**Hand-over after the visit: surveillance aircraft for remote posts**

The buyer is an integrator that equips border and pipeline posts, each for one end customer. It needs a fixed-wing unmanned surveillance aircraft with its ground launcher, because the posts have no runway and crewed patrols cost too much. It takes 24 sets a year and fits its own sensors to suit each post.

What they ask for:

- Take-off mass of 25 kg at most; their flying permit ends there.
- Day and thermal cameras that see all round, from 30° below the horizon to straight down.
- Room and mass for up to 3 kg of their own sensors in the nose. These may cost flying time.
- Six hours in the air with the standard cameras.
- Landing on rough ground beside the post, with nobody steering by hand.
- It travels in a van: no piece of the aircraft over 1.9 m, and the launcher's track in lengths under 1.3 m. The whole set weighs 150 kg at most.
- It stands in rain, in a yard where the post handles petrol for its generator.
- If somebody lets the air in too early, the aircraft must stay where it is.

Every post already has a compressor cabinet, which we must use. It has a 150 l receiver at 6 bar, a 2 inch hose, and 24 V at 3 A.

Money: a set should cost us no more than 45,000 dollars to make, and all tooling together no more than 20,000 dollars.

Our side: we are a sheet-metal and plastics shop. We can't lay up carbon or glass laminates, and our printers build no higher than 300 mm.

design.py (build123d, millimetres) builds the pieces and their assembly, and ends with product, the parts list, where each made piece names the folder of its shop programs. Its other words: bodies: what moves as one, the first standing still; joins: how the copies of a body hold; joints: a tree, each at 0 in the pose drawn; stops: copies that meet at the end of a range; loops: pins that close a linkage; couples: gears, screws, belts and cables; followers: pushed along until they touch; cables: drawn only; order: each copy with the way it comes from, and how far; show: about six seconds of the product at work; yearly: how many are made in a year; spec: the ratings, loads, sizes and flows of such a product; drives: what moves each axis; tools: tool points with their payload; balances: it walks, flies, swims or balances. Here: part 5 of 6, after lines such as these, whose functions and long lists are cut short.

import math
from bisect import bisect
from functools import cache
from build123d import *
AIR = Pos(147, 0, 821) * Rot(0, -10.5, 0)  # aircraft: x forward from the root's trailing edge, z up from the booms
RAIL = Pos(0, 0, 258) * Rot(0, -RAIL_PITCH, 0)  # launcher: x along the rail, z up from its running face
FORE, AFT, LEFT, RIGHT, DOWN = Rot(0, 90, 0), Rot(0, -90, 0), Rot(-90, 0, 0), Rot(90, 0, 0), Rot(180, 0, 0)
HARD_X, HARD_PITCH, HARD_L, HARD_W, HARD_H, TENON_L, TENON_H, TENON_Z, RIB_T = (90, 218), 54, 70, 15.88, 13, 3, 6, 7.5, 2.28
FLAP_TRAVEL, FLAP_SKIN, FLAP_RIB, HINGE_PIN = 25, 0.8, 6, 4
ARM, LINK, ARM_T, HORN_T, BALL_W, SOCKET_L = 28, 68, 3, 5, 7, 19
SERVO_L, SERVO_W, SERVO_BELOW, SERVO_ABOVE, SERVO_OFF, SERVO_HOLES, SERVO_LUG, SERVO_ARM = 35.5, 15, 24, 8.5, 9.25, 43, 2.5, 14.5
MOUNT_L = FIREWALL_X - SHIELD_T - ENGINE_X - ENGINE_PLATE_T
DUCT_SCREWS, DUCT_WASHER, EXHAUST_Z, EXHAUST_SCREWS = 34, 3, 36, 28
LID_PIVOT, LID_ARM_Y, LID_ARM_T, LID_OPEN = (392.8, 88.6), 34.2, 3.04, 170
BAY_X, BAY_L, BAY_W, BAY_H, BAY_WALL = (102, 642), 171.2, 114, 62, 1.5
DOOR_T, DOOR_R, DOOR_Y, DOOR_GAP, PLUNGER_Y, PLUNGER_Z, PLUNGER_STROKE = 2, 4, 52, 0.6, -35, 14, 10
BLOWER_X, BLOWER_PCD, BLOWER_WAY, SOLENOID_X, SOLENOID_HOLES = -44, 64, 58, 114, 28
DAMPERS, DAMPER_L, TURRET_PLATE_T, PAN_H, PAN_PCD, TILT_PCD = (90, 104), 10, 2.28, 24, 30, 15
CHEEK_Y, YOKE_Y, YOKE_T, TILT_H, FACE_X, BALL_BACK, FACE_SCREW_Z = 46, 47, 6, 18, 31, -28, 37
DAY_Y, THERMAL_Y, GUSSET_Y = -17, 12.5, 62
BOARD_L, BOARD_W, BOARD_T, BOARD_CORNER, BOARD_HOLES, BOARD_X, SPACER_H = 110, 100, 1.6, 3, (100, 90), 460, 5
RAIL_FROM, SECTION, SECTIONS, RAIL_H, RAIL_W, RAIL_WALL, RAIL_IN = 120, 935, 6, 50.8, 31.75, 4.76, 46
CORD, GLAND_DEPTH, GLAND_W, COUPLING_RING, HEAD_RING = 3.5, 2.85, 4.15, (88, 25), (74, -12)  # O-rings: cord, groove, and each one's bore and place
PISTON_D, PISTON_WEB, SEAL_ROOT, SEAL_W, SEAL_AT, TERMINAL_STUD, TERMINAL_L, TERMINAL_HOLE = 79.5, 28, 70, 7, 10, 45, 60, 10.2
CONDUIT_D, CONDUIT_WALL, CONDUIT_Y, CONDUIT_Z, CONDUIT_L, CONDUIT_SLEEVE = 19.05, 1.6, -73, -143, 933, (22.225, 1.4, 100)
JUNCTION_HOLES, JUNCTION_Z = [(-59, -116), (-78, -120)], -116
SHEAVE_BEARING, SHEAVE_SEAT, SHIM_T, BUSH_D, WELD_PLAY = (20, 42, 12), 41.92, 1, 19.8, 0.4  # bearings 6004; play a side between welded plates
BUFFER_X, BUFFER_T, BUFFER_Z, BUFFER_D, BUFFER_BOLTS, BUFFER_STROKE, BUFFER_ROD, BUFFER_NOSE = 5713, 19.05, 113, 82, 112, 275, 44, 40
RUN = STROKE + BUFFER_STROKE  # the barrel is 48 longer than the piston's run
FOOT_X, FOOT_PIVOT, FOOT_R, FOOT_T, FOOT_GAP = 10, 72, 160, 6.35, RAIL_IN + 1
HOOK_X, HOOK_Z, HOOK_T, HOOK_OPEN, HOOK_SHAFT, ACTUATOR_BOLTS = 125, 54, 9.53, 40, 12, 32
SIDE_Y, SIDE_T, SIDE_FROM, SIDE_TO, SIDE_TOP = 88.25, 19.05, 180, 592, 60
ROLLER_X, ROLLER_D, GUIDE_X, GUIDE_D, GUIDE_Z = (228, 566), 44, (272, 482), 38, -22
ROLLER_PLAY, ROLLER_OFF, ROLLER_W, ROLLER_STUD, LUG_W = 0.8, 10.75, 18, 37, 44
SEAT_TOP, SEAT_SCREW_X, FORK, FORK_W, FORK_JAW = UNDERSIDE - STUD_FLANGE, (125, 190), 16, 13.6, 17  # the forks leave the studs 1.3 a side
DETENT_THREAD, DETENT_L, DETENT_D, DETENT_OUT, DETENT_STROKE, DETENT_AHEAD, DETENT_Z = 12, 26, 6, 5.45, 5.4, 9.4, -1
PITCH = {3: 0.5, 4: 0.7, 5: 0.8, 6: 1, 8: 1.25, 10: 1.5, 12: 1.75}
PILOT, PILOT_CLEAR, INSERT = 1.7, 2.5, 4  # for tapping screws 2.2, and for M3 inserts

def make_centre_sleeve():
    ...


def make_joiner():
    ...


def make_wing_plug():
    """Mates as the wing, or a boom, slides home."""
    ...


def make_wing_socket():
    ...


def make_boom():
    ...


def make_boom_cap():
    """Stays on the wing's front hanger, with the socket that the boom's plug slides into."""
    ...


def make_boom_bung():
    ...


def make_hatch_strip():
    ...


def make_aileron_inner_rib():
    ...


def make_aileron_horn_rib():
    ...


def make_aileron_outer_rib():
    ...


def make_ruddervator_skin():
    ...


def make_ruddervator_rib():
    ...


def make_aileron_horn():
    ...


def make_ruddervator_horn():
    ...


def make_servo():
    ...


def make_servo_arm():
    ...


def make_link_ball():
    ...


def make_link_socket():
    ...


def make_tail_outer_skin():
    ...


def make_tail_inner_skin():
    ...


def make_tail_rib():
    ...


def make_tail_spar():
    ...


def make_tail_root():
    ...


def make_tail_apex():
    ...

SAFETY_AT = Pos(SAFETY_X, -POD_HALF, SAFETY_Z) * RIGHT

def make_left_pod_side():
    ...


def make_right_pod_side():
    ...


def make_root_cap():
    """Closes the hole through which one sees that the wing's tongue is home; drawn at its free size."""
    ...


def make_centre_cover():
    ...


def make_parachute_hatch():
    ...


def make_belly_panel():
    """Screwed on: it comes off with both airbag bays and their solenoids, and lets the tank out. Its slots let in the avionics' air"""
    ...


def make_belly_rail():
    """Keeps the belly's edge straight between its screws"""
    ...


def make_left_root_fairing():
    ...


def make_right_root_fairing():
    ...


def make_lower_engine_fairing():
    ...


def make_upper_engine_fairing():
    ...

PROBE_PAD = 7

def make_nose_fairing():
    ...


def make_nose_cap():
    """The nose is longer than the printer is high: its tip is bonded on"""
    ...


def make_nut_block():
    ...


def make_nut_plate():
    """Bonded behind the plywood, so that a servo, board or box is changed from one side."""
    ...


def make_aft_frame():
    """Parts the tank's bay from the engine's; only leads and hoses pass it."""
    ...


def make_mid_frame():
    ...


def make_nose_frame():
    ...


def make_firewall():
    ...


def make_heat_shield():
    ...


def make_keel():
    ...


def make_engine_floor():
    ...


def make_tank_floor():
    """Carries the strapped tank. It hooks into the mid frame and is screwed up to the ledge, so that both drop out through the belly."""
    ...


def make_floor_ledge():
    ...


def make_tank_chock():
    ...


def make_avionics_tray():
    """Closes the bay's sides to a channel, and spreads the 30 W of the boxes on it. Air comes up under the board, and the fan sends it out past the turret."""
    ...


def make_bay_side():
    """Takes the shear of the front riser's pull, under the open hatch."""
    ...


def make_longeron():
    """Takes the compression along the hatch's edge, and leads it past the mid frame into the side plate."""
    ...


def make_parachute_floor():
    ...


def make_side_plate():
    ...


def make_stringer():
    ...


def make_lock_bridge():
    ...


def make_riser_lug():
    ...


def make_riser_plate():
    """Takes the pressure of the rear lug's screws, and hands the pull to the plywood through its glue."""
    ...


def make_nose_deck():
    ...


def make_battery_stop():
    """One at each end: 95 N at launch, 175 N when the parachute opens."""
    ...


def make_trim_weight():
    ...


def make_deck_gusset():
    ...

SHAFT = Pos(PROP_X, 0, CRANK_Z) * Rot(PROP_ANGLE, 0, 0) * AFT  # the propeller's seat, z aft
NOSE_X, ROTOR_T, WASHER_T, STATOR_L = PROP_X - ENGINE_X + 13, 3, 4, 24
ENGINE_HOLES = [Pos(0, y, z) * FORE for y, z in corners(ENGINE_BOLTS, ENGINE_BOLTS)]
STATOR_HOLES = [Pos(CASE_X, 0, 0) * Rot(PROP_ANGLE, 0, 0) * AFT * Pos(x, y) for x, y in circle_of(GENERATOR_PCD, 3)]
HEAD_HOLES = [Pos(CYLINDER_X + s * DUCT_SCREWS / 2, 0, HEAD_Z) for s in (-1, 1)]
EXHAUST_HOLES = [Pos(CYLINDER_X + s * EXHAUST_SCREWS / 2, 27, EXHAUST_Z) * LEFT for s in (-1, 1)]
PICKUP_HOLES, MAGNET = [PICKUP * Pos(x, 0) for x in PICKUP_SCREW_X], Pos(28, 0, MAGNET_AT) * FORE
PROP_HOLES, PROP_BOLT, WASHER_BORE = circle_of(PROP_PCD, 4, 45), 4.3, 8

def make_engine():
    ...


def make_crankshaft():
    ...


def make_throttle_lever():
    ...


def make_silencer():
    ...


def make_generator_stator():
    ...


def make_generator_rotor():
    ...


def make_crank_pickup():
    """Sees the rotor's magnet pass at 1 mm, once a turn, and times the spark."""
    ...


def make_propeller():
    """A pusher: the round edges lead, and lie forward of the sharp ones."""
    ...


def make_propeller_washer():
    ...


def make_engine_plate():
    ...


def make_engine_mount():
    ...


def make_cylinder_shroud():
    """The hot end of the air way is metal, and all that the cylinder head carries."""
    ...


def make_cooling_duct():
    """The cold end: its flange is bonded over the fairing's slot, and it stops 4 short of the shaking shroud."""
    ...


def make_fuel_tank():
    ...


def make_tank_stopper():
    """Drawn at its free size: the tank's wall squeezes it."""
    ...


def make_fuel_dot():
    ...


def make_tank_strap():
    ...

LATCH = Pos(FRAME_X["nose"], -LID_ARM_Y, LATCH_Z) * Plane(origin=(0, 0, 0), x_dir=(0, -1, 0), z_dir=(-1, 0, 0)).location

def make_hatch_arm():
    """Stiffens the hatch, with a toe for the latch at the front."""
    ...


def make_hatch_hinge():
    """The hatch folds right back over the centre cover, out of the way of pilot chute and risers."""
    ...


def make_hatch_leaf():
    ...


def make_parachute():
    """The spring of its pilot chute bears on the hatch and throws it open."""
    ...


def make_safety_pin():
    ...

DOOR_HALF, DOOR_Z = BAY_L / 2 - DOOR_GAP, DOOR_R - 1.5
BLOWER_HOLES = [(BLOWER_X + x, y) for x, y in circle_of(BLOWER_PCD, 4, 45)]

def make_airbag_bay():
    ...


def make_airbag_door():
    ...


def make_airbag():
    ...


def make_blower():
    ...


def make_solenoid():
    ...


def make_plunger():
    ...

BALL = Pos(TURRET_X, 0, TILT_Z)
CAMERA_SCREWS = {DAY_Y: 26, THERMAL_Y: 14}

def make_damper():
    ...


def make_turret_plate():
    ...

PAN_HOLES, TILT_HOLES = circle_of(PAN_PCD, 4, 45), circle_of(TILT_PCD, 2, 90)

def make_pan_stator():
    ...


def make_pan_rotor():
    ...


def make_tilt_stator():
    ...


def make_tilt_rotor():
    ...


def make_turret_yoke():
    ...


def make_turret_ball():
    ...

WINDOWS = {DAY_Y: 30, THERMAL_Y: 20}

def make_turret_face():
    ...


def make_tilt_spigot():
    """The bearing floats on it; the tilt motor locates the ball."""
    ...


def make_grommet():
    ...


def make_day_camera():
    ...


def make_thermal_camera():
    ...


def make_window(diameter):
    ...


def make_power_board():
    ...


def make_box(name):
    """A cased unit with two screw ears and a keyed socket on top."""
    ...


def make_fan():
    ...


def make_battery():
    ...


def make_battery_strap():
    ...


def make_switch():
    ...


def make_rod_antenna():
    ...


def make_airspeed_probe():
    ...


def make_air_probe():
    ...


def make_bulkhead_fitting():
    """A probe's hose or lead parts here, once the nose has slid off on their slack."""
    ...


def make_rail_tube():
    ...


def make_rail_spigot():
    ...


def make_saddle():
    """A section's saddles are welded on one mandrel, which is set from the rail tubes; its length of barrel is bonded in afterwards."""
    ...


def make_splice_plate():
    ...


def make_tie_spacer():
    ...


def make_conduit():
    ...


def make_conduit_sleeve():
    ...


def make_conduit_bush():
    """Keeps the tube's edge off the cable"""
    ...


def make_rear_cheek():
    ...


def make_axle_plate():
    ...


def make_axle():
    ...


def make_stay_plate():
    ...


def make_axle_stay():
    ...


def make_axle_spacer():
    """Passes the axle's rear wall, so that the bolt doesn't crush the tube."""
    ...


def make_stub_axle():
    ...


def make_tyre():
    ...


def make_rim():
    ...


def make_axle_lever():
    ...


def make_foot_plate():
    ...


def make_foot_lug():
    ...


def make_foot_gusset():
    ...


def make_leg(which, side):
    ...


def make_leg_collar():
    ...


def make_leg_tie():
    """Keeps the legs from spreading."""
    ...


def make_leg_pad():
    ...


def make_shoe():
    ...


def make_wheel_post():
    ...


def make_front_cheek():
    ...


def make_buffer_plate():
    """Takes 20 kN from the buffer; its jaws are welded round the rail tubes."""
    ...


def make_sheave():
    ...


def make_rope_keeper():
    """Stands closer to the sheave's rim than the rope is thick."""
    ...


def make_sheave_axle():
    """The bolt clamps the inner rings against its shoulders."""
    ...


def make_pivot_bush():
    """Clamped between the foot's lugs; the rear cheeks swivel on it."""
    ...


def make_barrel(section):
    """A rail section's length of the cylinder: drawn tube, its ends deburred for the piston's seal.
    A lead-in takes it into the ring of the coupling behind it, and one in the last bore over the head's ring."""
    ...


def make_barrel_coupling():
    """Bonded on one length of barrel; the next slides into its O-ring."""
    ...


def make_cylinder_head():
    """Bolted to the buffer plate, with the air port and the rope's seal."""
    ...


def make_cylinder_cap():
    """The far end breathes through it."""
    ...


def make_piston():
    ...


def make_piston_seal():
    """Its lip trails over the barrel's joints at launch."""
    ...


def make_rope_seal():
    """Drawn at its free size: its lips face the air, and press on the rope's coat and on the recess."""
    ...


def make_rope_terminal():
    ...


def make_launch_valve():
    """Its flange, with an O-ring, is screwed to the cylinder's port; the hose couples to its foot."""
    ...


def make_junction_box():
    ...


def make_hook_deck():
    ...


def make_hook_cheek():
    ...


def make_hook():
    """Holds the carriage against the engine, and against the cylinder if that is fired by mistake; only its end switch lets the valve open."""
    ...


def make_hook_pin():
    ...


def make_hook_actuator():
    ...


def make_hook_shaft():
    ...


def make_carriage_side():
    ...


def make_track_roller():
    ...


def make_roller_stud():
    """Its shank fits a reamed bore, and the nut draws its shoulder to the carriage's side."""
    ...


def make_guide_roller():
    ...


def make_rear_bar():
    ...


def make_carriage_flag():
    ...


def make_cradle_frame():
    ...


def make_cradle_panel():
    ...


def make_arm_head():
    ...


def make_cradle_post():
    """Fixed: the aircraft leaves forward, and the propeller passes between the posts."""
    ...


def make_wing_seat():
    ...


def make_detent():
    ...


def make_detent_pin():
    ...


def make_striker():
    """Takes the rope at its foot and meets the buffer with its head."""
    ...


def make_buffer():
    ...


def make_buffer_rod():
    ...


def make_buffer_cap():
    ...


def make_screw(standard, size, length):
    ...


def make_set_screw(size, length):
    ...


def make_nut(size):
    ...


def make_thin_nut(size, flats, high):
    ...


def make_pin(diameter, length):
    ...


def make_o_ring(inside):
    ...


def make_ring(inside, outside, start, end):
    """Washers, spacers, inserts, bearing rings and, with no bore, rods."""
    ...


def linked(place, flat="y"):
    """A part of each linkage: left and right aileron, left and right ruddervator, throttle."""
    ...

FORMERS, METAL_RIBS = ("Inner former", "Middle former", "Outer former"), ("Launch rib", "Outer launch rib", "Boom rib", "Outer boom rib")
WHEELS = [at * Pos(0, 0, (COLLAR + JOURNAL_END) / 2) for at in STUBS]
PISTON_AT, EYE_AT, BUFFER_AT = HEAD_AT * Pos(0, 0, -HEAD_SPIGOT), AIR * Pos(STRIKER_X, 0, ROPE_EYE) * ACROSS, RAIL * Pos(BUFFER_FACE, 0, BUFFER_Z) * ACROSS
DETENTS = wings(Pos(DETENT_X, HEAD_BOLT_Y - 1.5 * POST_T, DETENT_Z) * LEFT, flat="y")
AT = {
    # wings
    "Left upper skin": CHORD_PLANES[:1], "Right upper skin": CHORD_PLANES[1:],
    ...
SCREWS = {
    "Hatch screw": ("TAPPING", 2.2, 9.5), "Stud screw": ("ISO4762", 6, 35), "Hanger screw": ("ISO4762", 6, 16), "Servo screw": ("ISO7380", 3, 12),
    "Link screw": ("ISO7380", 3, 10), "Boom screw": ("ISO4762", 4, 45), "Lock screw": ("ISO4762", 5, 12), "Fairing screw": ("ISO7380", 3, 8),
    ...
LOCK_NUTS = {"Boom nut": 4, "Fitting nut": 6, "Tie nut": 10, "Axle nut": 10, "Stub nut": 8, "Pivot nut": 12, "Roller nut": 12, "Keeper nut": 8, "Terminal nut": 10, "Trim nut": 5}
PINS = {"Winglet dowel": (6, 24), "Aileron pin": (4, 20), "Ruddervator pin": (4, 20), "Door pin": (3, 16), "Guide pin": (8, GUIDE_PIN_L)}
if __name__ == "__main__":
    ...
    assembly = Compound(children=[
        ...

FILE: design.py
        *[at * make_aileron_inner_rib() for at in AT["Aileron inner rib"]],  # Aileron inner rib
        *[at * make_aileron_horn_rib() for at in AT["Aileron horn rib"]],  # Aileron horn rib
        *[at * make_aileron_outer_rib() for at in AT["Aileron outer rib"]],  # Aileron outer rib
        *[at * make_aileron_horn() for at in AT["Aileron horn"]],  # Aileron horn
        *[at * make_pin(*PINS["Aileron pin"]) for at in AT["Aileron pin"]],  # Aileron pin
        *[at * make_servo() for at in AT["Servo"]],  # Servo
        *[at * make_servo_arm() for at in AT["Servo arm"]],  # Servo arm
        *[at * make_screw(*SCREWS["Servo screw"]) for at in AT["Servo screw"]],  # Servo screw
        *[at * make_nut_plate() for at in AT["Nut plate"]],  # Nut plate
        *[at * make_link_ball() for at in AT["Link ball"]],  # Link ball
        *[at * make_link_socket() for at in AT["Link socket"]],  # Link socket
        *[at * make_screw(*SCREWS["Link screw"]) for at in AT["Link screw"]],  # Link screw
        *[at * make_ring(0, 3, -50, 0) for at in AT["Pushrod"]],  # Pushrod
        *[at * make_ring(3, INSERT, -4, 0) for at in AT["Horn insert"]],  # Horn insert
        *[at * make_thin_nut(3, 5.5, 1.5) for at in AT["Jam nut"]],  # Jam nut
        *[at * make_boom() for at in AT["Boom"]],  # Boom

        *[at * make_boom_cap() for at in AT["Boom cap"]],  # Boom cap
        *[at * make_boom_bung() for at in AT["Boom bung"]],  # Boom bung
        *[at * make_wing_plug() for at in AT["Boom plug"]],  # Boom plug
        *[at * make_wing_socket() for at in AT["Boom socket"]],  # Boom socket
        *[at * make_screw(*SCREWS["Tail screw"]) for at in AT["Tail screw"]],  # Tail screw
        *[at * make_screw(*SCREWS["Boom screw"]) for at in AT["Boom screw"]],  # Boom screw
        *[at * make_nut(LOCK_NUTS["Boom nut"]) for at in AT["Boom nut"]],  # Boom nut
        *[at * make_tail_root() for at in AT["Tail root"]],  # Tail root
        AT["Tail apex"][0] * make_tail_apex(),  # Tail apex-1
        *[at * make_tail_outer_skin() for at in AT["Tail outer skin"]],  # Tail outer skin
        *[at * make_tail_inner_skin() for at in AT["Tail inner skin"]],  # Tail inner skin
        *[at * make_tail_rib() for at in AT["Tail rib"]],  # Tail rib
        *[at * make_tail_spar() for at in AT["Tail spar"]],  # Tail spar
        *[at * make_ruddervator_skin() for at in AT["Ruddervator skin"]],  # Ruddervator skin
        *[at * make_ruddervator_rib() for at in AT["Ruddervator rib"]],  # Ruddervator rib
        *[at * make_ruddervator_horn() for at in AT["Ruddervator horn"]],  # Ruddervator horn
        *[at * make_pin(*PINS["Ruddervator pin"]) for at in AT["Ruddervator pin"]],  # Ruddervator pin
        AT["Left pod side"][0] * make_left_pod_side(),  # Left pod side-1
        AT["Right pod side"][0] * make_right_pod_side(),  # Right pod side-1
        AT["Centre cover"][0] * make_centre_cover(),  # Centre cover-1
        AT["Parachute hatch"][0] * make_parachute_hatch(),  # Parachute hatch-1
        AT["Left root fairing"][0] * make_left_root_fairing(),  # Left root fairing-1
        AT["Right root fairing"][0] * make_right_root_fairing(),  # Right root fairing-1
        AT["Lower engine fairing"][0] * make_lower_engine_fairing(),  # Lower engine fairing-1
        AT["Upper engine fairing"][0] * make_upper_engine_fairing(),  # Upper engine fairing-1
        AT["Nose fairing"][0] * make_nose_fairing(),  # Nose fairing-1
        AT["Nose cap"][0] * make_nose_cap(),  # Nose cap-1
        AT["Cooling duct"][0] * make_cooling_duct(),  # Cooling duct-1
        *[at * make_root_cap() for at in AT["Root cap"]],  # Root cap
        *[at * make_hatch_strip() for at in AT["Fairing strip"]],  # Fairing strip
        *[at * make_screw(*SCREWS["Strip screw"]) for at in AT["Strip screw"]],  # Strip screw
        AT["Belly panel"][0] * make_belly_panel(),  # Belly panel-1
        *[at * make_belly_rail() for at in AT["Belly rail"]],  # Belly rail
        AT["Aft frame"][0] * make_aft_frame(),  # Aft frame-1
        AT["Mid frame"][0] * make_mid_frame(),  # Mid frame-1
        AT["Nose frame"][0] * make_nose_frame(),  # Nose frame-1
        AT["Firewall"][0] * make_firewall(),  # Firewall-1
        AT["Heat shield"][0] * make_heat_shield(),  # Heat shield-1
        *[at * make_keel() for at in AT["Keel"]],  # Keel
        *[at * make_side_plate() for at in AT["Side plate"]],  # Side plate
        *[at * make_stringer() for at in AT["Stringer"]],  # Stringer
        *[at * make_deck_gusset() for at in AT["Deck gusset"]],  # Deck gusset
        *[at * make_bay_side() for at in AT["Bay side"]],  # Bay side
        *[at * make_longeron() for at in AT["Longeron"]],  # Longeron
        *[at * make_battery_stop() for at in AT["Battery stop"]],  # Battery stop
        *[at * make_trim_weight() for at in AT["Trim weight"]],  # Trim weight
        *[at * make_screw(*SCREWS["Trim screw"]) for at in AT["Trim screw"]],  # Trim screw
        *[at * make_nut(LOCK_NUTS["Trim nut"]) for at in AT["Trim nut"]],  # Trim nut
        AT["Floor ledge"][0] * make_floor_ledge(),  # Floor ledge-1
        *[at * make_tank_chock() for at in AT["Tank chock"]],  # Tank chock
        *[at * make_screw(*SCREWS["Floor screw"]) for at in AT["Floor screw"]],  # Floor screw
        AT["Engine floor"][0] * make_engine_floor(),  # Engine floor-1
        AT["Tank floor"][0] * make_tank_floor(),  # Tank floor-1
        AT["Avionics tray"][0] * make_avionics_tray(),  # Avionics tray-1
        AT["Parachute floor"][0] * make_parachute_floor(),  # Parachute floor-1
        AT["Nose deck"][0] * make_nose_deck(),  # Nose deck-1
        AT["Centre sleeve"][0] * make_centre_sleeve(),  # Centre sleeve-1
        AT["Joiner"][0] * make_joiner(),  # Joiner-1
        AT["Lock bridge"][0] * make_lock_bridge(),  # Lock bridge-1
        *[at * make_screw(*SCREWS["Lock screw"]) for at in AT["Lock screw"]],  # Lock screw
        *[at * make_nut_block() for at in AT["Nut block"]],  # Nut block
        *[at * make_screw(*SCREWS["Fairing screw"]) for at in AT["Fairing screw"]],  # Fairing screw
        *[at * make_riser_lug() for at in AT["Riser lug"]],  # Riser lug
        AT["Riser plate"][0] * make_riser_plate(),  # Riser plate-1
        *[at * make_screw(*SCREWS["Rear riser screw"]) for at in AT["Rear riser screw"]],  # Rear riser screw
        *[at * make_screw(*SCREWS["Riser screw"]) for at in AT["Riser screw"]],  # Riser screw
        AT["Engine"][0] * make_engine(),  # Engine-1
        AT["Crankshaft"][0] * make_crankshaft(),  # Crankshaft-1
        AT["Throttle lever"][0] * make_throttle_lever(),  # Throttle lever-1
        AT["Silencer"][0] * make_silencer(),  # Silencer-1
        *[at * make_screw(*SCREWS["Silencer screw"]) for at in AT["Silencer screw"]],  # Silencer screw
        *[at * make_screw(*SCREWS["Duct screw"]) for at in AT["Duct screw"]],  # Duct screw
        *[at * make_ring(4.3, 11, 0, DUCT_WASHER) for at in AT["Duct washer"]],  # Duct washer
        AT["Cylinder shroud"][0] * make_cylinder_shroud(),  # Cylinder shroud-1
        AT["Crank pickup"][0] * make_crank_pickup(),  # Crank pickup-1
        *[at * make_screw(*SCREWS["Pickup screw"]) for at in AT["Pickup screw"]],  # Pickup screw
        AT["Timing magnet"][0] * make_ring(0, 4, 0, 2),  # Timing magnet-1
        AT["Generator stator"][0] * make_generator_stator(),  # Generator stator-1
        AT["Generator rotor"][0] * make_generator_rotor(),  # Generator rotor-1
        *[at * make_screw(*SCREWS["Stator screw"]) for at in AT["Stator screw"]],  # Stator screw
        AT["Propeller"][0] * make_propeller(),  # Propeller-1
        AT["Propeller washer"][0] * make_propeller_washer(),  # Propeller washer-1
        *[at * make_screw(*SCREWS["Propeller screw"]) for at in AT["Propeller screw"]],  # Propeller screw
        AT["Engine plate"][0] * make_engine_plate(),  # Engine plate-1
        *[at * make_screw(*SCREWS["Engine screw"]) for at in AT["Engine screw"]],  # Engine screw
        *[at * make_engine_mount() for at in AT["Engine mount"]],  # Engine mount
        *[at * make_screw(*SCREWS["Mount screw"]) for at in AT["Mount screw"]],  # Mount screw
        AT["Fuel tank"][0] * make_fuel_tank(),  # Fuel tank-1
        AT["Tank stopper"][0] * make_tank_stopper(),  # Tank stopper-1
        *[at * make_tank_strap() for at in AT["Tank strap"]],  # Tank strap
        AT["Fuel dot"][0] * make_fuel_dot(),  # Fuel dot-1
        *[at * make_hatch_arm() for at in AT["Hatch arm"]],  # Hatch arm
        AT["Hatch hinge"][0] * make_hatch_hinge(),  # Hatch hinge-1
        AT["Hatch leaf"][0] * make_hatch_leaf(),  # Hatch leaf-1
        *[at * make_screw(*SCREWS["Hinge screw"]) for at in AT["Hinge screw"]],  # Hinge screw
        AT["Latch screw"][0] * make_screw(*SCREWS["Latch screw"]),  # Latch screw-1
        AT["Parachute"][0] * make_parachute(),  # Parachute-1
        AT["Safety pin"][0] * make_safety_pin(),  # Safety pin-1
        *[at * make_airbag_bay() for at in AT["Airbag bay"]],  # Airbag bay
        *[at * make_airbag_door() for at in AT["Airbag door"]],  # Airbag door
        *[at * make_airbag() for at in AT["Airbag"]],  # Airbag
        *[at * make_blower() for at in AT["Blower"]],  # Blower
        *[at * make_screw(*SCREWS["Blower screw"]) for at in AT["Blower screw"]],  # Blower screw
        *[at * make_pin(*PINS["Door pin"]) for at in AT["Door pin"]],  # Door pin
        *[at * make_solenoid() for at in AT["Solenoid"]],  # Solenoid
        *[at * make_plunger() for at in AT["Plunger"]],  # Plunger
        *[at * make_ring(3, INSERT, -4, 0) for at in AT["Shelf insert"]],  # Shelf insert
        *[at * make_screw(*SCREWS["Solenoid screw"]) for at in AT["Solenoid screw"]],  # Solenoid screw
        *[at * make_damper() for at in AT["Damper"]],  # Damper
        AT["Turret plate"][0] * make_turret_plate(),  # Turret plate-1
        *[at * make_screw(*SCREWS["Long turret screw"]) for at in AT["Long turret screw"]],  # Long turret screw
        *[at * make_screw(*SCREWS["Short turret screw"]) for at in AT["Short turret screw"]],  # Short turret screw
        *[at * make_screw(*SCREWS["Tilt screw"]) for at in AT["Tilt screw"]],  # Tilt screw
        AT["Pan stator"][0] * make_pan_stator(),  # Pan stator-1
        AT["Pan rotor"][0] * make_pan_rotor(),  # Pan rotor-1
        AT["Tilt stator"][0] * make_tilt_stator(),  # Tilt stator-1
        AT["Tilt rotor"][0] * make_tilt_rotor(),  # Tilt rotor-1
        AT["Turret yoke"][0] * make_turret_yoke(),  # Turret yoke-1
        AT["Turret ball"][0] * make_turret_ball(),  # Turret ball-1
        AT["Turret face"][0] * make_turret_face(),  # Turret face-1
        AT["Tilt spigot"][0] * make_tilt_spigot(),  # Tilt spigot-1
        *[at * make_screw(*SCREWS["Spigot screw"]) for at in AT["Spigot screw"]],  # Spigot screw
        *[at * make_ring(3, INSERT, -4, 0) for at in AT["Yoke insert"]],  # Yoke insert
        AT["Grommet"][0] * make_grommet(),  # Grommet-1
        AT["Tilt bearing inner"][0] * make_ring(12, 14.9, 0, 5),  # Tilt bearing inner-1
        AT["Tilt bearing outer"][0] * make_ring(15.1, 21, 0, 5),  # Tilt bearing outer-1
        *[at * make_screw(*SCREWS["Face screw"]) for at in AT["Face screw"]],  # Face screw
        AT["Day camera"][0] * make_day_camera(),  # Day camera-1
        AT["Thermal camera"][0] * make_thermal_camera(),  # Thermal camera-1
        AT["Day window"][0] * make_window(WINDOWS[DAY_Y]),  # Day window-1
        AT["Thermal window"][0] * make_window(WINDOWS[THERMAL_Y]),  # Thermal window-1
        AT["Power board"][0] * make_power_board(),  # Power board-1
        *[at * make_ring(3.2, 7, 0, SPACER_H) for at in AT["Board spacer"]],  # Board spacer
        *[at * make_screw(*SCREWS["Board screw"]) for at in AT["Board screw"]],  # Board screw
        AT["Autopilot"][0] * make_box("Autopilot"),  # Autopilot-1
        AT["Radio"][0] * make_box("Radio"),  # Radio-1
        AT["Video processor"][0] * make_box("Video processor"),  # Video processor-1
        AT["Satellite antenna"][0] * make_box("Satellite antenna"),  # Satellite antenna-1
        AT["Ignition module"][0] * make_box("Ignition module"),  # Ignition module-1
        AT["Generator regulator"][0] * make_box("Generator regulator"),  # Generator regulator-1
        AT["Fuel pump"][0] * make_box("Fuel pump"),  # Fuel pump-1
        *[at * make_screw(*SCREWS["Box screw"]) for at in AT["Box screw"]],  # Box screw
        AT["Fan"][0] * make_fan(),  # Fan-1
        *[at * make_screw(*SCREWS["Fan screw"]) for at in AT["Fan screw"]],  # Fan screw
        AT["Battery"][0] * make_battery(),  # Battery-1
        AT["Battery strap"][0] * make_battery_strap(),  # Battery strap-1
        AT["Stop switch"][0] * make_switch(),  # Stop switch-1
        AT["Main switch"][0] * make_switch(),  # Main switch-1
        *[at * make_thin_nut(6, 10, 3) for at in AT["Switch nut"]],  # Switch nut
        AT["Rod antenna"][0] * make_rod_antenna(),  # Rod antenna-1
        AT["Airspeed probe"][0] * make_airspeed_probe(),  # Airspeed probe-1
        AT["Air probe"][0] * make_air_probe(),  # Air probe-1
        *[at * make_nut(LOCK_NUTS["Fitting nut"]) for at in AT["Fitting nut"]],  # Fitting nut
        *[at * make_screw(*SCREWS["Pitot screw"]) for at in AT["Pitot screw"]],  # Pitot screw
        AT["Hose coupling"][0] * make_bulkhead_fitting(),  # Hose coupling-1
        AT["Probe socket"][0] * make_bulkhead_fitting(),  # Probe socket-1
        *[at * make_rail_tube() for at in AT["Rail tube"]],  # Rail tube
        *[at * make_rail_spigot() for at in AT["Rail spigot"]],  # Rail spigot
        *[at * make_screw(*SCREWS["Rail screw"]) for at in AT["Rail screw"]],  # Rail screw
        *[at * make_saddle() for at in AT["Saddle"]],  # Saddle
        *[at * make_splice_plate() for at in AT["Splice plate"]],  # Splice plate
        *[at * make_screw(*SCREWS["Splice screw"]) for at in AT["Splice screw"]],  # Splice screw
        *[at * make_tie_spacer() for at in AT["Tie spacer"]],  # Tie spacer
        *[at * make_screw(*SCREWS["Tie bolt"]) for at in AT["Tie bolt"]],  # Tie bolt
        *[at * make_nut(LOCK_NUTS["Tie nut"]) for at in AT["Tie nut"]],  # Tie nut
        *[at * make_conduit() for at in AT["Conduit"]],  # Conduit
        *[at * make_conduit_sleeve() for at in AT["Conduit sleeve"]],  # Conduit sleeve
        *[at * make_ring(CONDUIT_D, CONDUIT_D + 2.4, -2.4, 2.4) for at in AT["Conduit band"]],  # Conduit band
        *[at * make_conduit_bush() for at in AT["Conduit bush"]],  # Conduit bush
        *[at * make_set_screw(5, 8) for at in AT["Conduit screw"]],  # Conduit screw
        *[at * make_rear_cheek() for at in AT["Rear cheek"]],  # Rear cheek
        *[at * make_front_cheek() for at in AT["Front cheek"]],  # Front cheek
        AT["Axle plate"][0] * make_axle_plate(),  # Axle plate-1
        AT["Axle"][0] * make_axle(),  # Axle-1
        *[at * make_stay_plate() for at in AT["Stay plate"]],  # Stay plate
        AT["Axle stay"][0] * make_axle_stay(),  # Axle stay-1
        *[at * make_screw(*SCREWS["Axle bolt"]) for at in AT["Axle bolt"]],  # Axle bolt
        *[at * make_axle_spacer() for at in AT["Axle spacer"]],  # Axle spacer
        AT["Axle lever"][0] * make_axle_lever(),  # Axle lever-1
        AT["Axle nut"][0] * make_nut(LOCK_NUTS["Axle nut"]),  # Axle nut-1
        *[at * make_stub_axle() for at in AT["Stub axle"]],  # Stub axle
        *[at * make_tyre() for at in AT["Tyre"]],  # Tyre
        *[at * make_rim() for at in AT["Rim"]],  # Rim
        *[at * make_screw(*SCREWS["Stub bolt"]) for at in AT["Stub bolt"]],  # Stub bolt
        *[at * make_nut(LOCK_NUTS["Stub nut"]) for at in AT["Stub nut"]],  # Stub nut
        *[at * make_ring(10.5, 30, 0, 2.5) for at in AT["Wheel washer"]],  # Wheel washer
        *[at * make_screw(*SCREWS["Wheel screw"]) for at in AT["Wheel screw"]],  # Wheel screw
        AT["Foot plate"][0] * make_foot_plate(),  # Foot plate-1
        *[at * make_foot_lug() for at in AT["Foot lug"]],  # Foot lug
        *[at * make_foot_gusset() for at in AT["Foot gusset"]],  # Foot gusset
        AT["Foot bolt"][0] * make_screw(*SCREWS["Foot bolt"]),  # Foot bolt-1
        *[at * make_nut(LOCK_NUTS["Pivot nut"]) for at in AT["Pivot nut"]],  # Pivot nut
        AT["Left leg"][0] * make_leg(0, 1),  # Left leg-1
        AT["Right leg"][0] * make_leg(0, -1),  # Right leg-1
        AT["Left brace"][0] * make_leg(1, 1),  # Left brace-1
        AT["Right brace"][0] * make_leg(1, -1),  # Right brace-1
        *[at * make_leg_collar() for at in AT["Leg collar"]],  # Leg collar
        AT["Leg tie"][0] * make_leg_tie(),  # Leg tie-1
        *[at * make_leg_pad() for at in AT["Leg pad"]],  # Leg pad
        *[at * make_screw(*SCREWS["Pad screw"]) for at in AT["Pad screw"]],  # Pad screw
        *[at * make_shoe() for at in AT["Shoe"]],  # Shoe
        *[at * make_wheel_post() for at in AT["Wheel post"]],  # Wheel post
        AT["Buffer plate"][0] * make_buffer_plate(),  # Buffer plate-1
        AT["Buffer"][0] * make_buffer(),  # Buffer-1
        AT["Buffer rod"][0] * make_buffer_rod(),  # Buffer rod-1
        AT["Buffer cap"][0] * make_buffer_cap(),  # Buffer cap-1
        *[at * make_screw(*SCREWS["Buffer screw"]) for at in AT["Buffer screw"]],  # Buffer screw
        AT["Sheave"][0] * make_sheave(),  # Sheave-1
        AT["Sheave axle"][0] * make_sheave_axle(),  # Sheave axle-1
        *[at * make_ring(SHEAVE_BEARING[0], 27, 0, SHEAVE_BEARING[2]) for at in AT["Sheave bearing inner"]],  # Sheave bearing inner
        *[at * make_ring(27.2, SHEAVE_BEARING[1], 0, SHEAVE_BEARING[2]) for at in AT["Sheave bearing outer"]],  # Sheave bearing outer
        *[at * make_ring(20.1, 26, 0, SHIM_T) for at in AT["Sheave shim"]],  # Sheave shim
        AT["Pivot bush"][0] * make_pivot_bush(),  # Pivot bush-1
        AT["Sheave bolt"][0] * make_screw(*SCREWS["Sheave bolt"]),  # Sheave bolt-1
        *[at * make_rope_keeper() for at in AT["Rope keeper"]],  # Rope keeper
        *[at * make_screw(*SCREWS["Keeper bolt"]) for at in AT["Keeper bolt"]],  # Keeper bolt
        *[at * make_nut(LOCK_NUTS["Keeper nut"]) for at in AT["Keeper nut"]],  # Keeper nut
        AT["End barrel"][0] * make_barrel(0),  # End barrel-1
        *[at * make_barrel(1) for at in AT["Barrel"]],  # Barrel
        AT["Cylinder"][0] * make_barrel(SECTIONS - 1),  # Cylinder-1
        AT["Cylinder cap"][0] * make_cylinder_cap(),  # Cylinder cap-1
        *[at * make_barrel_coupling() for at in AT["Barrel coupling"]],  # Barrel coupling
        *[at * make_o_ring(COUPLING_RING[0]) for at in AT["Coupling seal"]],  # Coupling seal
        AT["Cylinder head"][0] * make_cylinder_head(),  # Cylinder head-1
        AT["Head seal"][0] * make_o_ring(HEAD_RING[0]),  # Head seal-1
        AT["Rope seal"][0] * make_rope_seal(),  # Rope seal-1
        AT["Piston"][0] * make_piston(),  # Piston-1
        AT["Piston seal"][0] * make_piston_seal(),  # Piston seal-1
        AT["Piston washer"][0] * make_ring(10.5, 30, 0, 2.5),  # Piston washer-1
        *[at * make_rope_terminal() for at in AT["Rope terminal"]],  # Rope terminal
        *[at * make_nut(LOCK_NUTS["Terminal nut"]) for at in AT["Terminal nut"]],  # Terminal nut
        *[at * make_screw(*SCREWS["Cylinder screw"]) for at in AT["Cylinder screw"]],  # Cylinder screw
        AT["Launch valve"][0] * make_launch_valve(),  # Launch valve-1
        *[at * make_screw(*SCREWS["Valve screw"]) for at in AT["Valve screw"]],  # Valve screw
        AT["Junction box"][0] * make_junction_box(),  # Junction box-1
        *[at * make_screw(*SCREWS["Junction screw"]) for at in AT["Junction screw"]],  # Junction screw
        AT["Hook deck"][0] * make_hook_deck(),  # Hook deck-1
        *[at * make_hook_cheek() for at in AT["Hook cheek"]],  # Hook cheek
        AT["Hook"][0] * make_hook(),  # Hook-1
        AT["Hook pin"][0] * make_hook_pin(),  # Hook pin-1
        AT["Hook actuator"][0] * make_hook_actuator(),  # Hook actuator-1
        AT["Hook shaft"][0] * make_hook_shaft(),  # Hook shaft-1
        *[at * make_screw(*SCREWS["Actuator screw"]) for at in AT["Actuator screw"]],  # Actuator screw
        *[at * make_carriage_side() for at in AT["Carriage side"]],  # Carriage side
        *[at * make_track_roller() for at in AT["Track roller"]],  # Track roller
        *[at * make_roller_stud() for at in AT["Roller stud"]],  # Roller stud
        *[at * make_nut(LOCK_NUTS["Roller nut"]) for at in AT["Roller nut"]],  # Roller nut
        *[at * make_guide_roller() for at in AT["Guide roller"]],  # Guide roller
        *[at * make_pin(*PINS["Guide pin"]) for at in AT["Guide pin"]],  # Guide pin
        AT["Rear bar"][0] * make_rear_bar(),  # Rear bar-1
        *[at * make_screw(*SCREWS["Rear bar screw"]) for at in AT["Rear bar screw"]],  # Rear bar screw
        AT["Carriage flag"][0] * make_carriage_flag(),  # Carriage flag-1
        *[at * make_screw(*SCREWS["Flag screw"]) for at in AT["Flag screw"]],  # Flag screw
        *[at * make_cradle_frame() for at in AT["Cradle frame"]],  # Cradle frame
        *[at * make_screw(*SCREWS["Frame screw"]) for at in AT["Frame screw"]],  # Frame screw
        *[at * make_cradle_panel() for at in AT["Cradle panel"]],  # Cradle panel
        *[at * make_screw(*SCREWS["Panel screw"]) for at in AT["Panel screw"]],  # Panel screw
        *[at * make_arm_head() for at in AT["Arm head"]],  # Arm head
        *[at * make_cradle_post() for at in AT["Cradle post"]],  # Cradle post
        *[at * make_screw(*SCREWS["Head screw"]) for at in AT["Head screw"]],  # Head screw
        *[at * make_screw(*SCREWS["Post screw"]) for at in AT["Post screw"]],  # Post screw
        *[at * make_wing_seat() for at in AT["Wing seat"]],  # Wing seat
        *[at * make_screw(*SCREWS["Seat screw"]) for at in AT["Seat screw"]],  # Seat screw
        *[at * make_detent() for at in AT["Detent"]],  # Detent
        *[at * make_detent_pin() for at in AT["Detent pin"]],  # Detent pin
        AT["Adjusting nut"][0] * make_thin_nut(10, 16, 5),  # Adjusting nut-1
        AT["Striker"][0] * make_striker(),  # Striker-1
        *[at * make_screw(*SCREWS["Striker screw"]) for at in AT["Striker screw"]],  # Striker screw
    ])


# ================================================================ product
def copies(*names):
    return [f"{name}-{k + 1}" for name in names for k in range(len(AT[name]))]


def some(name, *numbers):
    return [f"{name}-{k}" for k in numbers]


def share(k, count, *names):
    """The copies of each name that belong to the k-th of count like groups."""
    return [copy for name in names for i, copy in enumerate(copies(name)) if i * count // len(AT[name]) == k]


def place_of(copy):
    name, number = copy.rsplit("-", 1)
    return AT[name][int(number) - 1]


def spot(place, *point):
    return [round(v, 3) for v in (place * Pos(*point)).position]


def way(place, *direction):
    return [round(v, 6) for v in (place * Pos(*direction)).position - place.position]


def made(material, finish, *names):
    return {name: {"folder": name.lower().replace(" ", "_"), "material": material, "finish": finish} for name in names}


def bought(what, material, finish, **grams):
    return {name.replace("_", " "): {"bought": what, "material": material, "finish": finish, "grams": g} for name, g in grams.items()}


def thread(place, size, depth, male=False):
    return {"male": male, "d": size, "pitch": PITCH[size], "from": spot(place, 0, 0, 0), "to": spot(place, 0, 0, -depth)}


ALU, ALLOY, STAINLESS, STEEL, ACETAL = "aluminium 6061-T6", "aluminium 7075-T6", "stainless steel 304", "mild steel S235", "acetal (POM)"
GREY, OLIVE, PALE, BLACK = "#aab2bd paint", "#23282b paint", "#b4b6b2 paint", "black plastic"  # the grey on ABS and ASA is two-part polyurethane
SIDES = ("Left", "Right")
BUFFER_NAME, ACTUATOR_NAME = "high-speed hydraulic buffer 8 kJ, 25 m/s, stroke 275, spring return", "rotary actuator 24 V 60 W, 12 N m, with end switch"
ROLLER_NAME = "stud roller 44 x 18 with acetal tyre and two ball bearings, 15000 rpm, M12"
PIECES = {
    **made("ABS", GREY, *(f"{side} {what}" for side in SIDES for what in ("upper skin", "lower skin", "pod side")), "Aileron skin A", "Aileron skin B", "Tail outer skin",
           "Tail inner skin", "Ruddervator skin", "Centre cover", "Parachute hatch", "Belly panel", "Servo hatch"),
    **made("ABS", "light grey plastic", "Aileron inner rib", "Aileron horn rib", "Aileron outer rib", "Ruddervator rib"),
    **made("ASA", GREY, "Left winglet", "Right winglet", "Lower engine fairing", "Upper engine fairing", "Nose fairing", "Nose cap"),
    **made("PA12", GREY, "Left root fairing", "Right root fairing", "Cooling duct", "Boom cap", "Aileron horn", "Ruddervator horn", "Tail root", "Tail apex", "Airbag door",
           "Turret yoke", "Turret ball", "Turret face"),
    **made("PA12", "white plastic", "Airbag bay"), **made("HDPE", "white plastic", "Fuel tank"), **made("PA6", BLACK, "Sheave"), **made(ACETAL, "white plastic", "Piston"), **made("FR4", "green", "Power board"),
    **made("plywood", "plywood", "Root rib", "Mid rib", "Aileron rib", "Servo rib", "Tip rib", *FORMERS, "Spar web", "Cove spar", "Hatch strip", "Sleeve plug", "Tail rib",
           "Aft frame", "Mid frame", "Nose frame", "Firewall", "Keel", "Side plate", "Stringer", "Deck gusset", "Engine floor", "Tank floor", "Floor ledge", "Tank chock", "Bay side",
           "Parachute floor", "Nose deck", "Battery stop", "Belly rail", "Boom bung"),
    "Fairing strip": {"folder": "hatch_strip", "material": "plywood", "finish": "plywood"},
    **made(ALLOY, "aluminium", *METAL_RIBS, "Spar cap", "Wing tongue", "Joiner", "Lock bridge", "Riser lug", "Hatch arm", "Engine plate"),
    **made(ALU, "aluminium", "Wing sleeve", "Centre sleeve", "Tail spar", "Hard point", "Longeron", "Avionics tray", "Nut block", "Nut plate", "Propeller washer", "Turret plate", "Riser plate", "Tilt spigot", "Tie spacer",
           "Splice plate", "Rail spigot", "Rope keeper", "Conduit", "Conduit sleeve", "Axle", "Stay plate", "Axle stay", "Axle spacer", "Carriage side", "Rear bar", "Carriage flag", "Striker", "Wing seat"),
    **made(ALU, GREY, "Boom", "Boom hanger", "Cylinder shroud"), **made(ALU, PALE, "Cradle frame", "Cradle panel", "Arm head", "Cradle post"),
    **made(ALU, OLIVE, "Rail tube", "Saddle", "Rear cheek", "Front cheek", "Axle plate", "Buffer plate", "Hook deck", "Hook cheek", "Foot plate", "Foot lug", "Foot gusset",
           "End barrel", "Barrel", "Cylinder", "Cylinder head", "Cylinder cap", "Barrel coupling", "Leg collar",
           "Left leg", "Right leg", "Left brace", "Right brace", "Leg tie", "Leg pad", "Shoe", "Wheel post"),
    **made(STAINLESS, "stainless steel", "Launch stud", "Heat shield", "Hook", "Pivot bush", "Sheave axle"), **made(ALLOY, "aluminium", "Stub axle"), **made(STEEL, "zinc steel", "Trim weight"),
    **{name: {"bought": f"{standard} {size}x{length}" if standard == "TAPPING" else f"{standard} M{size}x{length}"} for name, (standard, size, length) in SCREWS.items()},
    **{name: {"bought": f"ISO10511 M{size}"} for name, size in LOCK_NUTS.items()}, **{name: {"bought": f"ISO2338 {d}x{length}"} for name, (d, length) in PINS.items()},
    "Pushrod": {"bought": "ROD M3x50"}, **{f"{name} insert": {"bought": "INSERT M3x4"} for name in ("Horn", "Shelf", "Yoke")},
    "Conduit screw": {"bought": "ISO4026 M5x8"}, "Switch nut": {"bought": "ISO4035 M6"}, "Jam nut": {"bought": "ISO4035 M3"}, "Adjusting nut": {"bought": "ISO4035 M10"},
    "Timing magnet": {"bought": "MAGNET 4x2"},
    "Coupling seal": {"bought": f"ORING {COUPLING_RING[0]}x{CORD}"}, "Head seal": {"bought": f"ORING {HEAD_RING[0]}x{CORD}"},
    "Tilt bearing inner": {"bought": "BEARING 6801"}, "Tilt bearing outer": {"bought": "BEARING 6801"},
    "Sheave bearing inner": {"bought": "BEARING 6004"}, "Sheave bearing outer": {"bought": "BEARING 6004"},
    **bought("shim ring 20 x 26 x 1", STEEL, "steel", Sheave_shim=1.7), **bought("cable tie 4.8", "PA6", BLACK, Conduit_band=0.6),
    **bought("lip piston seal 80 x 70 x 6", "TPU", "#2a6a9a rubber", Piston_seal=7), **bought("rod seal 6 x 14 x 6", "TPU", "#2a6a9a rubber", Rope_seal=1),
    **bought("swage stud M10 for nylon-coated wire rope 6", STAINLESS, "stainless steel", Rope_terminal=70), **bought("ball-lock safety pin 6", STAINLESS, "stainless steel", Hook_pin=28),
    **bought("spring plunger M12 x 26 with locking patch, stroke 5.4, 50 to 80 N", STAINLESS, "stainless steel", Detent=15, Detent_pin=4),
    **bought("junction box IP65 with terminals, fuse 5 A and interlock relay", ALU, "#2c343c paint", Junction_box=320),
    **bought("brushless servo 15 mm, 24 V 1 A, 2.2 N m, with aluminium arm", ALU, "#30343a paint", Servo=52, Servo_arm=4),
    **bought("ball link M3", "PA6", BLACK, Link_socket=1), **bought("ball link M3", "brass C360", "brass", Link_ball=1),
    **bought("single-cylinder two-stroke petrol motor 35 cc 2.4 kW with temperature sensor", "aluminium A380", "#4a4b4d paint", Engine=880),
    **bought("single-cylinder two-stroke petrol motor 35 cc 2.4 kW with temperature sensor", "alloy steel 42CrMo4", "steel", Crankshaft=210, Throttle_lever=8),
    **bought("exhaust silencer with header, size 35", ALU, "#3c3c3c paint", Silencer=190), **bought("two-blade pusher propeller 18 x 10", "PA6-GF30", "#8a8880 plastic", Propeller=110),
    **bought("brushless generator 28 V 200 W", STEEL, "blackened steel", Generator_stator=190, Generator_rotor=150),
    **bought("rubber mount 16 x 20, M5", "rubber NBR", "black rubber", Engine_mount=12), **bought("rubber mount 10 x 10, M3", "silicone", "black rubber", Damper=2),
    **bought("tank stopper 25 with three nipples and felt clunk", "rubber FKM", "black rubber", Tank_stopper=25), **bought("fuel filler valve 10", ALU, "aluminium", Fuel_dot=4),
    **bought("hook-and-loop strap 25", "fabric", "black fabric", Tank_strap=14, Battery_strap=8),
    **bought("packed parachute 12 m2 with spring pilot chute", "fabric", "orange fabric", Parachute=1100), **bought("packed landing airbag 60 l", "fabric", "grey fabric", Airbag=260),
    **bought("ducted fan 50 mm 24 V 96 W with controller", "PA6-GF30", BLACK, Blower=95),
    **bought("pull solenoid 24 V 2 A, 12 to 40 N over 10 mm, spring return", STEEL, "zinc steel", Solenoid=75, Plunger=7),
    **bought("ball-lock safety pin 3 with streamer", STAINLESS, "#e0c020 paint", Safety_pin=9),
    **bought("gimbal motor 50 mm 12 V 1.5 A with encoder, driver and slip ring", ALU, "black paint", Pan_stator=75, Pan_rotor=65),
    **bought("gimbal motor 36 mm 12 V 1 A with encoder and driver", ALU, "black paint", Tilt_stator=32, Tilt_rotor=28),
    **bought("cable bush 8 x 5", "rubber EPDM", "black rubber", Grommet=0.6), **bought("cable bush 16 x 6", "rubber EPDM", "black rubber", Conduit_bush=2.4),
    **bought("cable bush 14 x 10", "rubber EPDM", "black rubber", Rib_bush=0.8), **bought("cable sleeve 3 x 16", "rubber CR", "black rubber", Lead_sleeve=0.2),
    **bought("zoom camera block 12 V 3 W", ALU, "black paint", Day_camera=140), **bought("thermal camera core 12 V 1 W", ALU, "black paint", Thermal_camera=35),
    **bought("glass window 30 x 2", "glass", "clear", Day_window=3.5), **bought("germanium window 20 x 2", "glass", "#30283c paint", Thermal_window=3.3),
    **bought("autopilot 12 V 4 W with inertial unit, compass and air data", ALU, "black paint", Autopilot=90), **bought("data and video radio 12 V 12 W", ALU, "aluminium", Radio=110),
    **bought("video processor and gimbal controller 12 V 8 W", ALU, "aluminium", Video_processor=95), **bought("GNSS antenna 5 V 0.1 W", "ABS", BLACK, Satellite_antenna=28),
    **bought("capacitor ignition 12 V 6 W with pickup input and data output", ALU, "aluminium", Ignition_module=115), **bought("rectifier and charge regulator 24 V 200 W", ALU, "black paint", Generator_regulator=130),
    **bought("fuel pump 12 V 4 W", ACETAL, BLACK, Fuel_pump=60), **bought("spacer 4.3 x 11 x 3", STAINLESS, "stainless steel", Duct_washer=1.9),
    **bought("Hall ignition pickup 5 V 0.1 W, 150 C", "PPS-GF40", BLACK, Crank_pickup=4), **bought("fan 40 x 10, 12 V 1 W", "PBT-GF30", BLACK, Fan=14),
    **bought("two-part polyurethane pour foam, 32 kg/m3", "foam", "#e6dcae plastic", Left_wing_core=280, Right_wing_core=280),
    **bought("flush hinge 70 with stop at 170 deg", STAINLESS, "stainless steel", Hatch_hinge=20, Hatch_leaf=14), **bought("blanking plug 16, head 24", "rubber EPDM", GREY, Root_cap=1.3),
    **bought("bulkhead quick coupling for hose 3", "brass C360", "brass", Hose_coupling=8), **bought("bulkhead socket with latching plug, 2 poles", "PA6-GF30", BLACK, Probe_socket=3),
    **bought("blind-mate plug 14, 8 poles, 5 A", "PA6-GF30", BLACK, Wing_plug=5, Boom_plug=5), **bought("blind-mate socket 14, 8 poles, 5 A", "PA6-GF30", BLACK, Wing_socket=4, Boom_socket=4),
    **bought("lithium-ion battery 6S 22.2 V 12 Ah with protection, fuse 25 A, thermistor and switch input", "ABS", "#2850a0 plastic", Battery=1290),
    **bought("locking toggle switch, two poles, 28 V 5 A, M6 bush", "PA6", "chrome", Stop_switch=6, Main_switch=6),
    **bought("rod antenna 2.4 GHz, M6 stud", "ABS", BLACK, Rod_antenna=14), **bought("pitot-static probe with flange", ALU, "aluminium", Airspeed_probe=25),
    **bought("air temperature probe, M6 stud", ALU, "black paint", Air_probe=9), **bought("nylon spacer 3.2 x 7 x 5", "PA6", "white plastic", Board_spacer=0.2),
    **bought("wheel 4.00-6 with ball bearings, bore 20", "rubber", "black rubber", Tyre=1500), **bought("wheel 4.00-6 with ball bearings, bore 20", STEEL, "black paint", Rim=800),
    **bought("wide washer 10.5 x 30", STEEL, "zinc steel", Wheel_washer=12, Piston_washer=12), **bought("clamping lever M10", "zinc", "zinc steel", Axle_lever=230),
    **bought("quick-opening 3/2 air valve DN40, 16 bar, 24 V 8 W, with relief valve 6.5 bar and 2 inch hose coupling", ALU, "#2c343c paint", Launch_valve=1100),
    **bought(BUFFER_NAME, ALU, "#20242a paint", Buffer=3700), **bought(BUFFER_NAME, "steel C45", "chrome", Buffer_rod=1300), **bought(BUFFER_NAME, ACETAL, BLACK, Buffer_cap=300),
    **bought(ACTUATOR_NAME, ALU, "#28406e paint", Hook_actuator=420), **bought(ACTUATOR_NAME, "steel C45", "steel", Hook_shaft=55),
    **bought(ROLLER_NAME, ACETAL, BLACK, Track_roller=65), **bought(ROLLER_NAME, "steel C45", "zinc steel", Roller_stud=95),
    **bought("polyurethane roller 38 with ball bearings, bore 8", ACETAL, "#e08a20 plastic", Guide_roller=45),
}

for name, threads in {
    "Servo arm": [thread(Pos(0, ARM, SERVO_ARM), 3, ARM_T)], "Throttle lever": [thread(Pos(0, ARM, 0), 3, ARM_T)], "Link socket": [thread(Pos(SOCKET_L, 0, 0) * FORE, 3, 12)],
    "Engine": [*(thread(at, 5, 12) for at in ENGINE_HOLES), *(thread(at, 3, 8) for at in (*STATOR_HOLES, *PICKUP_HOLES)), *(thread(at, 4, 9) for at in (*HEAD_HOLES, *EXHAUST_HOLES))],
    "Crankshaft": [thread(Pos(x, y, -ROTOR_T), 4, 9.9) for x, y in PROP_HOLES],
    "Engine mount": [thread(at, 5, 0.45 * MOUNT_L) for at in (Pos(0, 0, MOUNT_L), DOWN)], "Damper": [thread(at, 3, 0.45 * DAMPER_L) for at in (Pos(0, 0, DAMPER_L), DOWN)],
    "Airbag": [thread(Pos(x, y, BAY_H - BAY_WALL), 3, 8) for x, y in BLOWER_HOLES],
    "Pan stator": [thread(Pos(x, y) * DOWN, 3, 6) for x, y in PAN_HOLES], "Pan rotor": [thread(Pos(x, y, PAN_H), 3, 6) for x, y in PAN_HOLES],
    "Tilt stator": [thread(Pos(x, y) * DOWN, 3, 6) for x, y in TILT_HOLES], "Tilt rotor": [thread(Pos(x, y, TILT_H), 3, 6) for x, y in TILT_HOLES],
    **{name: [thread(Pos(0, 0, s * CAMERA_SCREWS[y] / 2) * AFT, 3, 6) for s in (-1, 1)] for name, y in (("Day camera", DAY_Y), ("Thermal camera", THERMAL_Y))},
    **dict.fromkeys(("Stop switch", "Main switch"), [thread(Pos(0, 0, 8), 6, 8, True)]),
    "Rod antenna": [thread(Pos(), 6, 10, True)], "Air probe": [thread(Pos(), 6, PROBE_PAD + 9, True)],
    "Axle lever": [thread(DOWN, 10, 18)], "Junction box": [thread(Pos(0, y, z) * FORE, 6, 14) for y, z in JUNCTION_HOLES],
    "Roller stud": [thread(Pos(0, 0, 3 - SIDE_T), 12, ROLLER_STUD + 3 - SIDE_T, True)], "Rope terminal": [thread(Pos(), 10, TERMINAL_STUD, True)],
    "Detent": [thread(Pos(0, 0, DETENT_L), DETENT_THREAD, DETENT_L, True)],
}.items():
    PIECES[name]["threads"] = threads

# ---------------------------------------------------------------- bodies and joints
LINKAGES = ("left aileron", "right aileron", "left ruddervator", "right ruddervator", "throttle")
BAYS = ("rear airbag", "front airbag")
LINK_PLACES = linked(Pos())
RAIL_PIECES = list(AT)[list(AT).index("Rail tube"):list(AT).index("Carriage side")]
BODIES = {
    "piston": [*copies("Piston", "Piston seal", "Piston washer"), "Rope terminal-1", "Terminal nut-1"], "buffer": copies("Buffer rod", "Buffer cap"), "hook pin": ["Hook pin-1"],
    "foot": [*copies("Foot plate", "Foot lug", "Foot gusset", "Foot bolt", "Pivot bush"), "Pivot nut-1"],
    "hook": copies("Hook", "Hook shaft"), "sheave": copies("Sheave", "Sheave bearing outer"), **{f"wheel {k}": [f"Tyre-{k}", f"Rim-{k}"] for k in range(1, 5)},
    "carriage": [*copies(*(name for name in list(AT)[list(AT).index("Carriage side"):] if name != "Detent pin")), "Rope terminal-2", "Terminal nut-2"],
    **{f"detent {k}": [f"Detent pin-{k}"] for k in (1, 2)},
    "propeller": copies("Crankshaft", "Generator rotor", "Timing magnet", "Propeller", "Propeller washer", "Propeller screw"),
    **{name: [*share(k, 2, "Aileron skin A", "Aileron skin B", "Aileron inner rib", "Aileron horn rib", "Aileron outer rib", "Aileron horn")] for k, name in enumerate(LINKAGES[:2])},
    **{name: [*share(k, 2, "Ruddervator skin", "Ruddervator rib", "Ruddervator horn")] for k, name in enumerate(LINKAGES[2:4])}, "throttle": ["Throttle lever-1"],
    "latch": ["Servo arm-6", "Latch screw-1"], "hatch": [*copies("Parachute hatch", "Hatch arm", "Hatch leaf", "Rod antenna"), "Fitting nut-1"], "safety pin": ["Safety pin-1"],
    **{f"{name} door": [f"Airbag door-{k}"] for k, name in enumerate(BAYS, 1)}, **{f"{name} plunger": [f"Plunger-{k}"] for k, name in enumerate(BAYS, 1)},
    "yoke": [*copies("Pan rotor", "Turret yoke", "Tilt stator", "Tilt screw", "Tilt spigot", "Spigot screw", "Yoke insert", "Grommet", "Tilt bearing inner"), *some("Long turret screw", 5, 6, 7, 8)],
    "ball": [*copies("Tilt rotor", "Turret ball", "Turret face", "Tilt bearing outer", "Face screw", "Day camera", "Thermal camera", "Day window", "Thermal window"),
             *some("Long turret screw", *range(9, 15))],
}
for k, name in enumerate(LINKAGES, 1):
    BODIES[name] += [f"Link ball-{k}", f"Link screw-{k}", *(some("Horn insert", k) if name != "throttle" else [])]
    BODIES[f"{name} arm"] = [f"Servo arm-{k}", f"Link ball-{k + 5}", f"Link screw-{k + 5}"]
    BODIES[f"{name} rod"] = [f"Pushrod-{k}", *some("Link socket", k, k + 5), *some("Jam nut", k, k + 5)]
MOVING = {copy for body in BODIES.values() for copy in body}
BODIES = {"launcher": [copy for copy in copies(*RAIL_PIECES) if copy not in MOVING],
          "aircraft": [copy for copy in copies(*list(AT)[:list(AT).index("Rail tube")]) if copy not in MOVING], **BODIES}


def joint(name, kind, on, place, point, axis, travel=None, **more):
    return {"name": name, "type": kind, "on": on, "moves": name, "at": spot(place, *point), "axis": way(place, *axis), **({"range": list(travel)} if travel else {}), **more}


O, X, Y, Z = (0, 0, 0), (1, 0, 0), (0, 1, 0), (0, 0, 1)
THROTTLE_TRAVEL, LATCH_TRAVEL, DOOR_OPEN, TILT_RANGE, RELEASE, PIN_PULL = 40, 70, 90, (-10, 90), 1600, 60
LINK_TRAVEL = [FLAP_TRAVEL] * 4 + [THROTTLE_TRAVEL]
BAY_PLACES = AT["Airbag bay"]
JOINTS = [
    joint("foot", "hinge", "launcher", Pos(FOOT_X, 0, FOOT_PIVOT), O, Y, slack=True),  # it swivels to the ground
    joint("hook pin", "slide", "launcher", AT["Hook pin"][0], O, Z, (0, PIN_PULL), loose=True),
    joint("hook", "hinge", "launcher", RAIL, (HOOK_X, 0, HOOK_Z), (0, -1, 0), (0, HOOK_OPEN)),
    joint("piston", "slide", "launcher", PISTON_AT, O, (0, 0, -1), (0, RUN), after={"hook": HOOK_OPEN}),
    joint("carriage", "slide", "launcher", RAIL, (ROLLER_X[0], 0, 0), X, (0, RUN), after={"hook": HOOK_OPEN}),
    joint("buffer", "slide", "launcher", BUFFER_AT, O, Z, (0, BUFFER_STROKE)),
    joint("sheave", "hinge", "launcher", AT["Sheave"][0], O, Z), *(joint(f"wheel {k}", "hinge", "launcher", at, O, Z) for k, at in enumerate(WHEELS, 1)),
    *(joint(f"detent {k}", "slide", "carriage", at, O, Z, (0, DETENT_STROKE)) for k, at in enumerate(DETENTS, 1)),
    joint("aircraft", "slide", "carriage", AIR, (HARD_X[0], 0, SEAT_TOP), X, (0, RELEASE), comes_out=True, holds_by=["Detent pin-1", "Launch stud-2"]),
    joint("propeller", "hinge", "aircraft", AIR * SHAFT, O, Z),
    *(step for name, at, travel in zip(LINKAGES, LINK_PLACES, LINK_TRAVEL) for step in (
        joint(f"{name} arm", "hinge", "aircraft", at, (LINK, 0, 0), Y, (-travel, travel)), joint(f"{name} rod", "hinge", f"{name} arm", at, (LINK, 0, -ARM), Y),
        joint(name, "hinge", "aircraft", at, O, Y))),
    joint("safety pin", "slide", "aircraft", AIR * SAFETY_AT, O, Z, (0, 80), loose=True),
    joint("latch", "hinge", "aircraft", AIR * LATCH, O, Z, (0, LATCH_TRAVEL)),
    joint("hatch", "hinge", "aircraft", AIR, (LID_PIVOT[0], 0, LID_PIVOT[1]), (0, -1, 0), (0, LID_OPEN), after={"latch": LATCH_TRAVEL}, holds_by="load"),
    *(step for name, at in zip(BAYS, BAY_PLACES) for step in (
        joint(f"{name} plunger", "slide", "aircraft", at, (SOLENOID_X, PLUNGER_Y, PLUNGER_Z), X, (0, PLUNGER_STROKE)),
        joint(f"{name} door", "hinge", "aircraft", at, (0, DOOR_Y, DOOR_Z), X, (0, DOOR_OPEN), after={f"{name} plunger": PLUNGER_STROKE}, holds_by="load"))),
    joint("yoke", "hinge", "aircraft", AIR * BALL, O, Z), joint("ball", "hinge", "yoke", AIR * BALL, O, Y, TILT_RANGE),
]
SERVO_RATING = {"rated": 0.7, "peak": 2.2, "speed": 400}
DRIVES = [
    {"joint": "propeller", "by": ["Engine-1", "Crankshaft-1"], "rated": 3.3, "peak": 3.8, "speed": 42000},
    *({"joint": name, "by": [f"Servo-{k}", f"Servo arm-{k}"], **SERVO_RATING} for k, name in enumerate([*(f"{name} arm" for name in LINKAGES), "latch"], 1)),
    *({"joint": f"{name} plunger", "by": [f"Solenoid-{k}", f"Plunger-{k}"], "rated": 12, "peak": 40, "speed": 100} for k, name in enumerate(BAYS, 1)),
    {"joint": "yoke", "by": ["Pan stator-1", "Pan rotor-1"], "rated": 0.25, "peak": 0.4, "speed": 120},
    {"joint": "ball", "by": ["Tilt stator-1", "Tilt rotor-1"], "rated": 0.12, "peak": 0.2, "speed": 120},
    {"joint": "hook", "by": ["Hook actuator-1", "Hook shaft-1"], "rated": 12, "peak": 20, "speed": 400},
    {"joint": "piston", "by": ["Cylinder-1", "Piston-1"], "rated": 3000, "peak": 5000, "speed": 22000},  # at 6 and at 10 bar
]


# ---------------------------------------------------------------- joins
def join(how, one, *others):
    return [[other, one, how] for group in others for other in ([group] if isinstance(group, str) else group)]


def wing_joins(k):
    own = lambda *names: share(k, 2, *names)
    upper, lower, n = f"{SIDES[k]} upper skin-1", f"{SIDES[k]} lower skin-1", k + 1
    ribs = own("Root rib", *METAL_RIBS, "Mid rib", "Aileron rib", "Servo rib", *FORMERS, "Tip rib", "Cove spar")
    (low_cap, high_cap), (inner_pin, outer_pin) = own("Spar cap"), own("Aileron pin")
    return [*join("glue", lower, ribs, low_cap, own("Hard point", "Hatch strip")), *join("glue", upper, ribs, high_cap, lower),
            *join("glue", f"Spar web-{n}", low_cap, high_cap, ribs[1:-2]), *join("glue", f"Wing sleeve-{n}", ribs[:5], f"Sleeve plug-{n}"), *join("glue", f"Wing tongue-{n}", ribs[:3]),
            *(bond for i, point in enumerate(own("Hard point")) for bond in join("glue", point, ribs[1:3] if i < 2 else ribs[3:5])), *join("glue", f"{SIDES[k]} wing core-1", lower, upper),
            *join("glue", f"Boom cap-{n}", own("Boom hanger")[1], f"Boom socket-{n}"), *join("press", own("Boom hanger")[1], f"Lead sleeve-{n}"),
            *([bush, rib, "press"] for bush, rib in zip(own("Rib bush"), ribs[1:])),
            *join("glue", f"Tip rib-{n}", own("Winglet dowel")), *join("glue", f"{SIDES[k]} winglet-1", own("Winglet dowel"), f"Tip rib-{n}", outer_pin),
            *join("glue", f"Aileron rib-{n}", inner_pin), *join("glue", ribs[0], f"Wing plug-{n}"), *join("glue", f"Side plate-{n}", f"Wing socket-{n}"),
            *join("glue", f"Aileron skin A-{n}", f"Aileron skin B-{n}"),
            *(bond for skin in own("Aileron skin A", "Aileron skin B") for bond in join("glue", skin, own("Aileron inner rib", "Aileron horn rib", "Aileron outer rib"))),
            *join("glue", ("Aileron skin B-1", "Aileron skin A-2")[k], f"Aileron horn-{n}"), *join("press", f"Aileron horn-{n}", f"Horn insert-{n}")]


def tail_joins(k):
    own = lambda *names: share(k, 2, *names)
    root, n, (outer_pin, inner_pin) = f"Tail root-{k + 1}", k + 1, own("Ruddervator pin")
    return [*(bond for piece in own("Tail outer skin", "Tail inner skin", "Tail spar") for bond in join("glue", piece, own("Tail rib"), root, "Tail apex-1")),
            *join("glue", root, f"Boom-{n}", outer_pin), *join("glue", "Tail apex-1", inner_pin), *join("glue", f"Boom bung-{n}", f"Boom-{n}", f"Boom plug-{n}"),
            *(bond for skin in own("Ruddervator skin") for bond in join("glue", skin, own("Ruddervator rib"))),
            *join("glue", f"Tail outer skin-{n}", f"Tail inner skin-{n}"), *join("glue", *own("Ruddervator skin")),
            *join("glue", own("Ruddervator skin")[1], f"Ruddervator horn-{n}"), *join("press", f"Ruddervator horn-{n}", f"Horn insert-{n + 2}")]


FRAMES, BARREL_COPIES = copies("Aft frame", "Mid frame", "Nose frame"), copies("End barrel", "Barrel", "Cylinder")
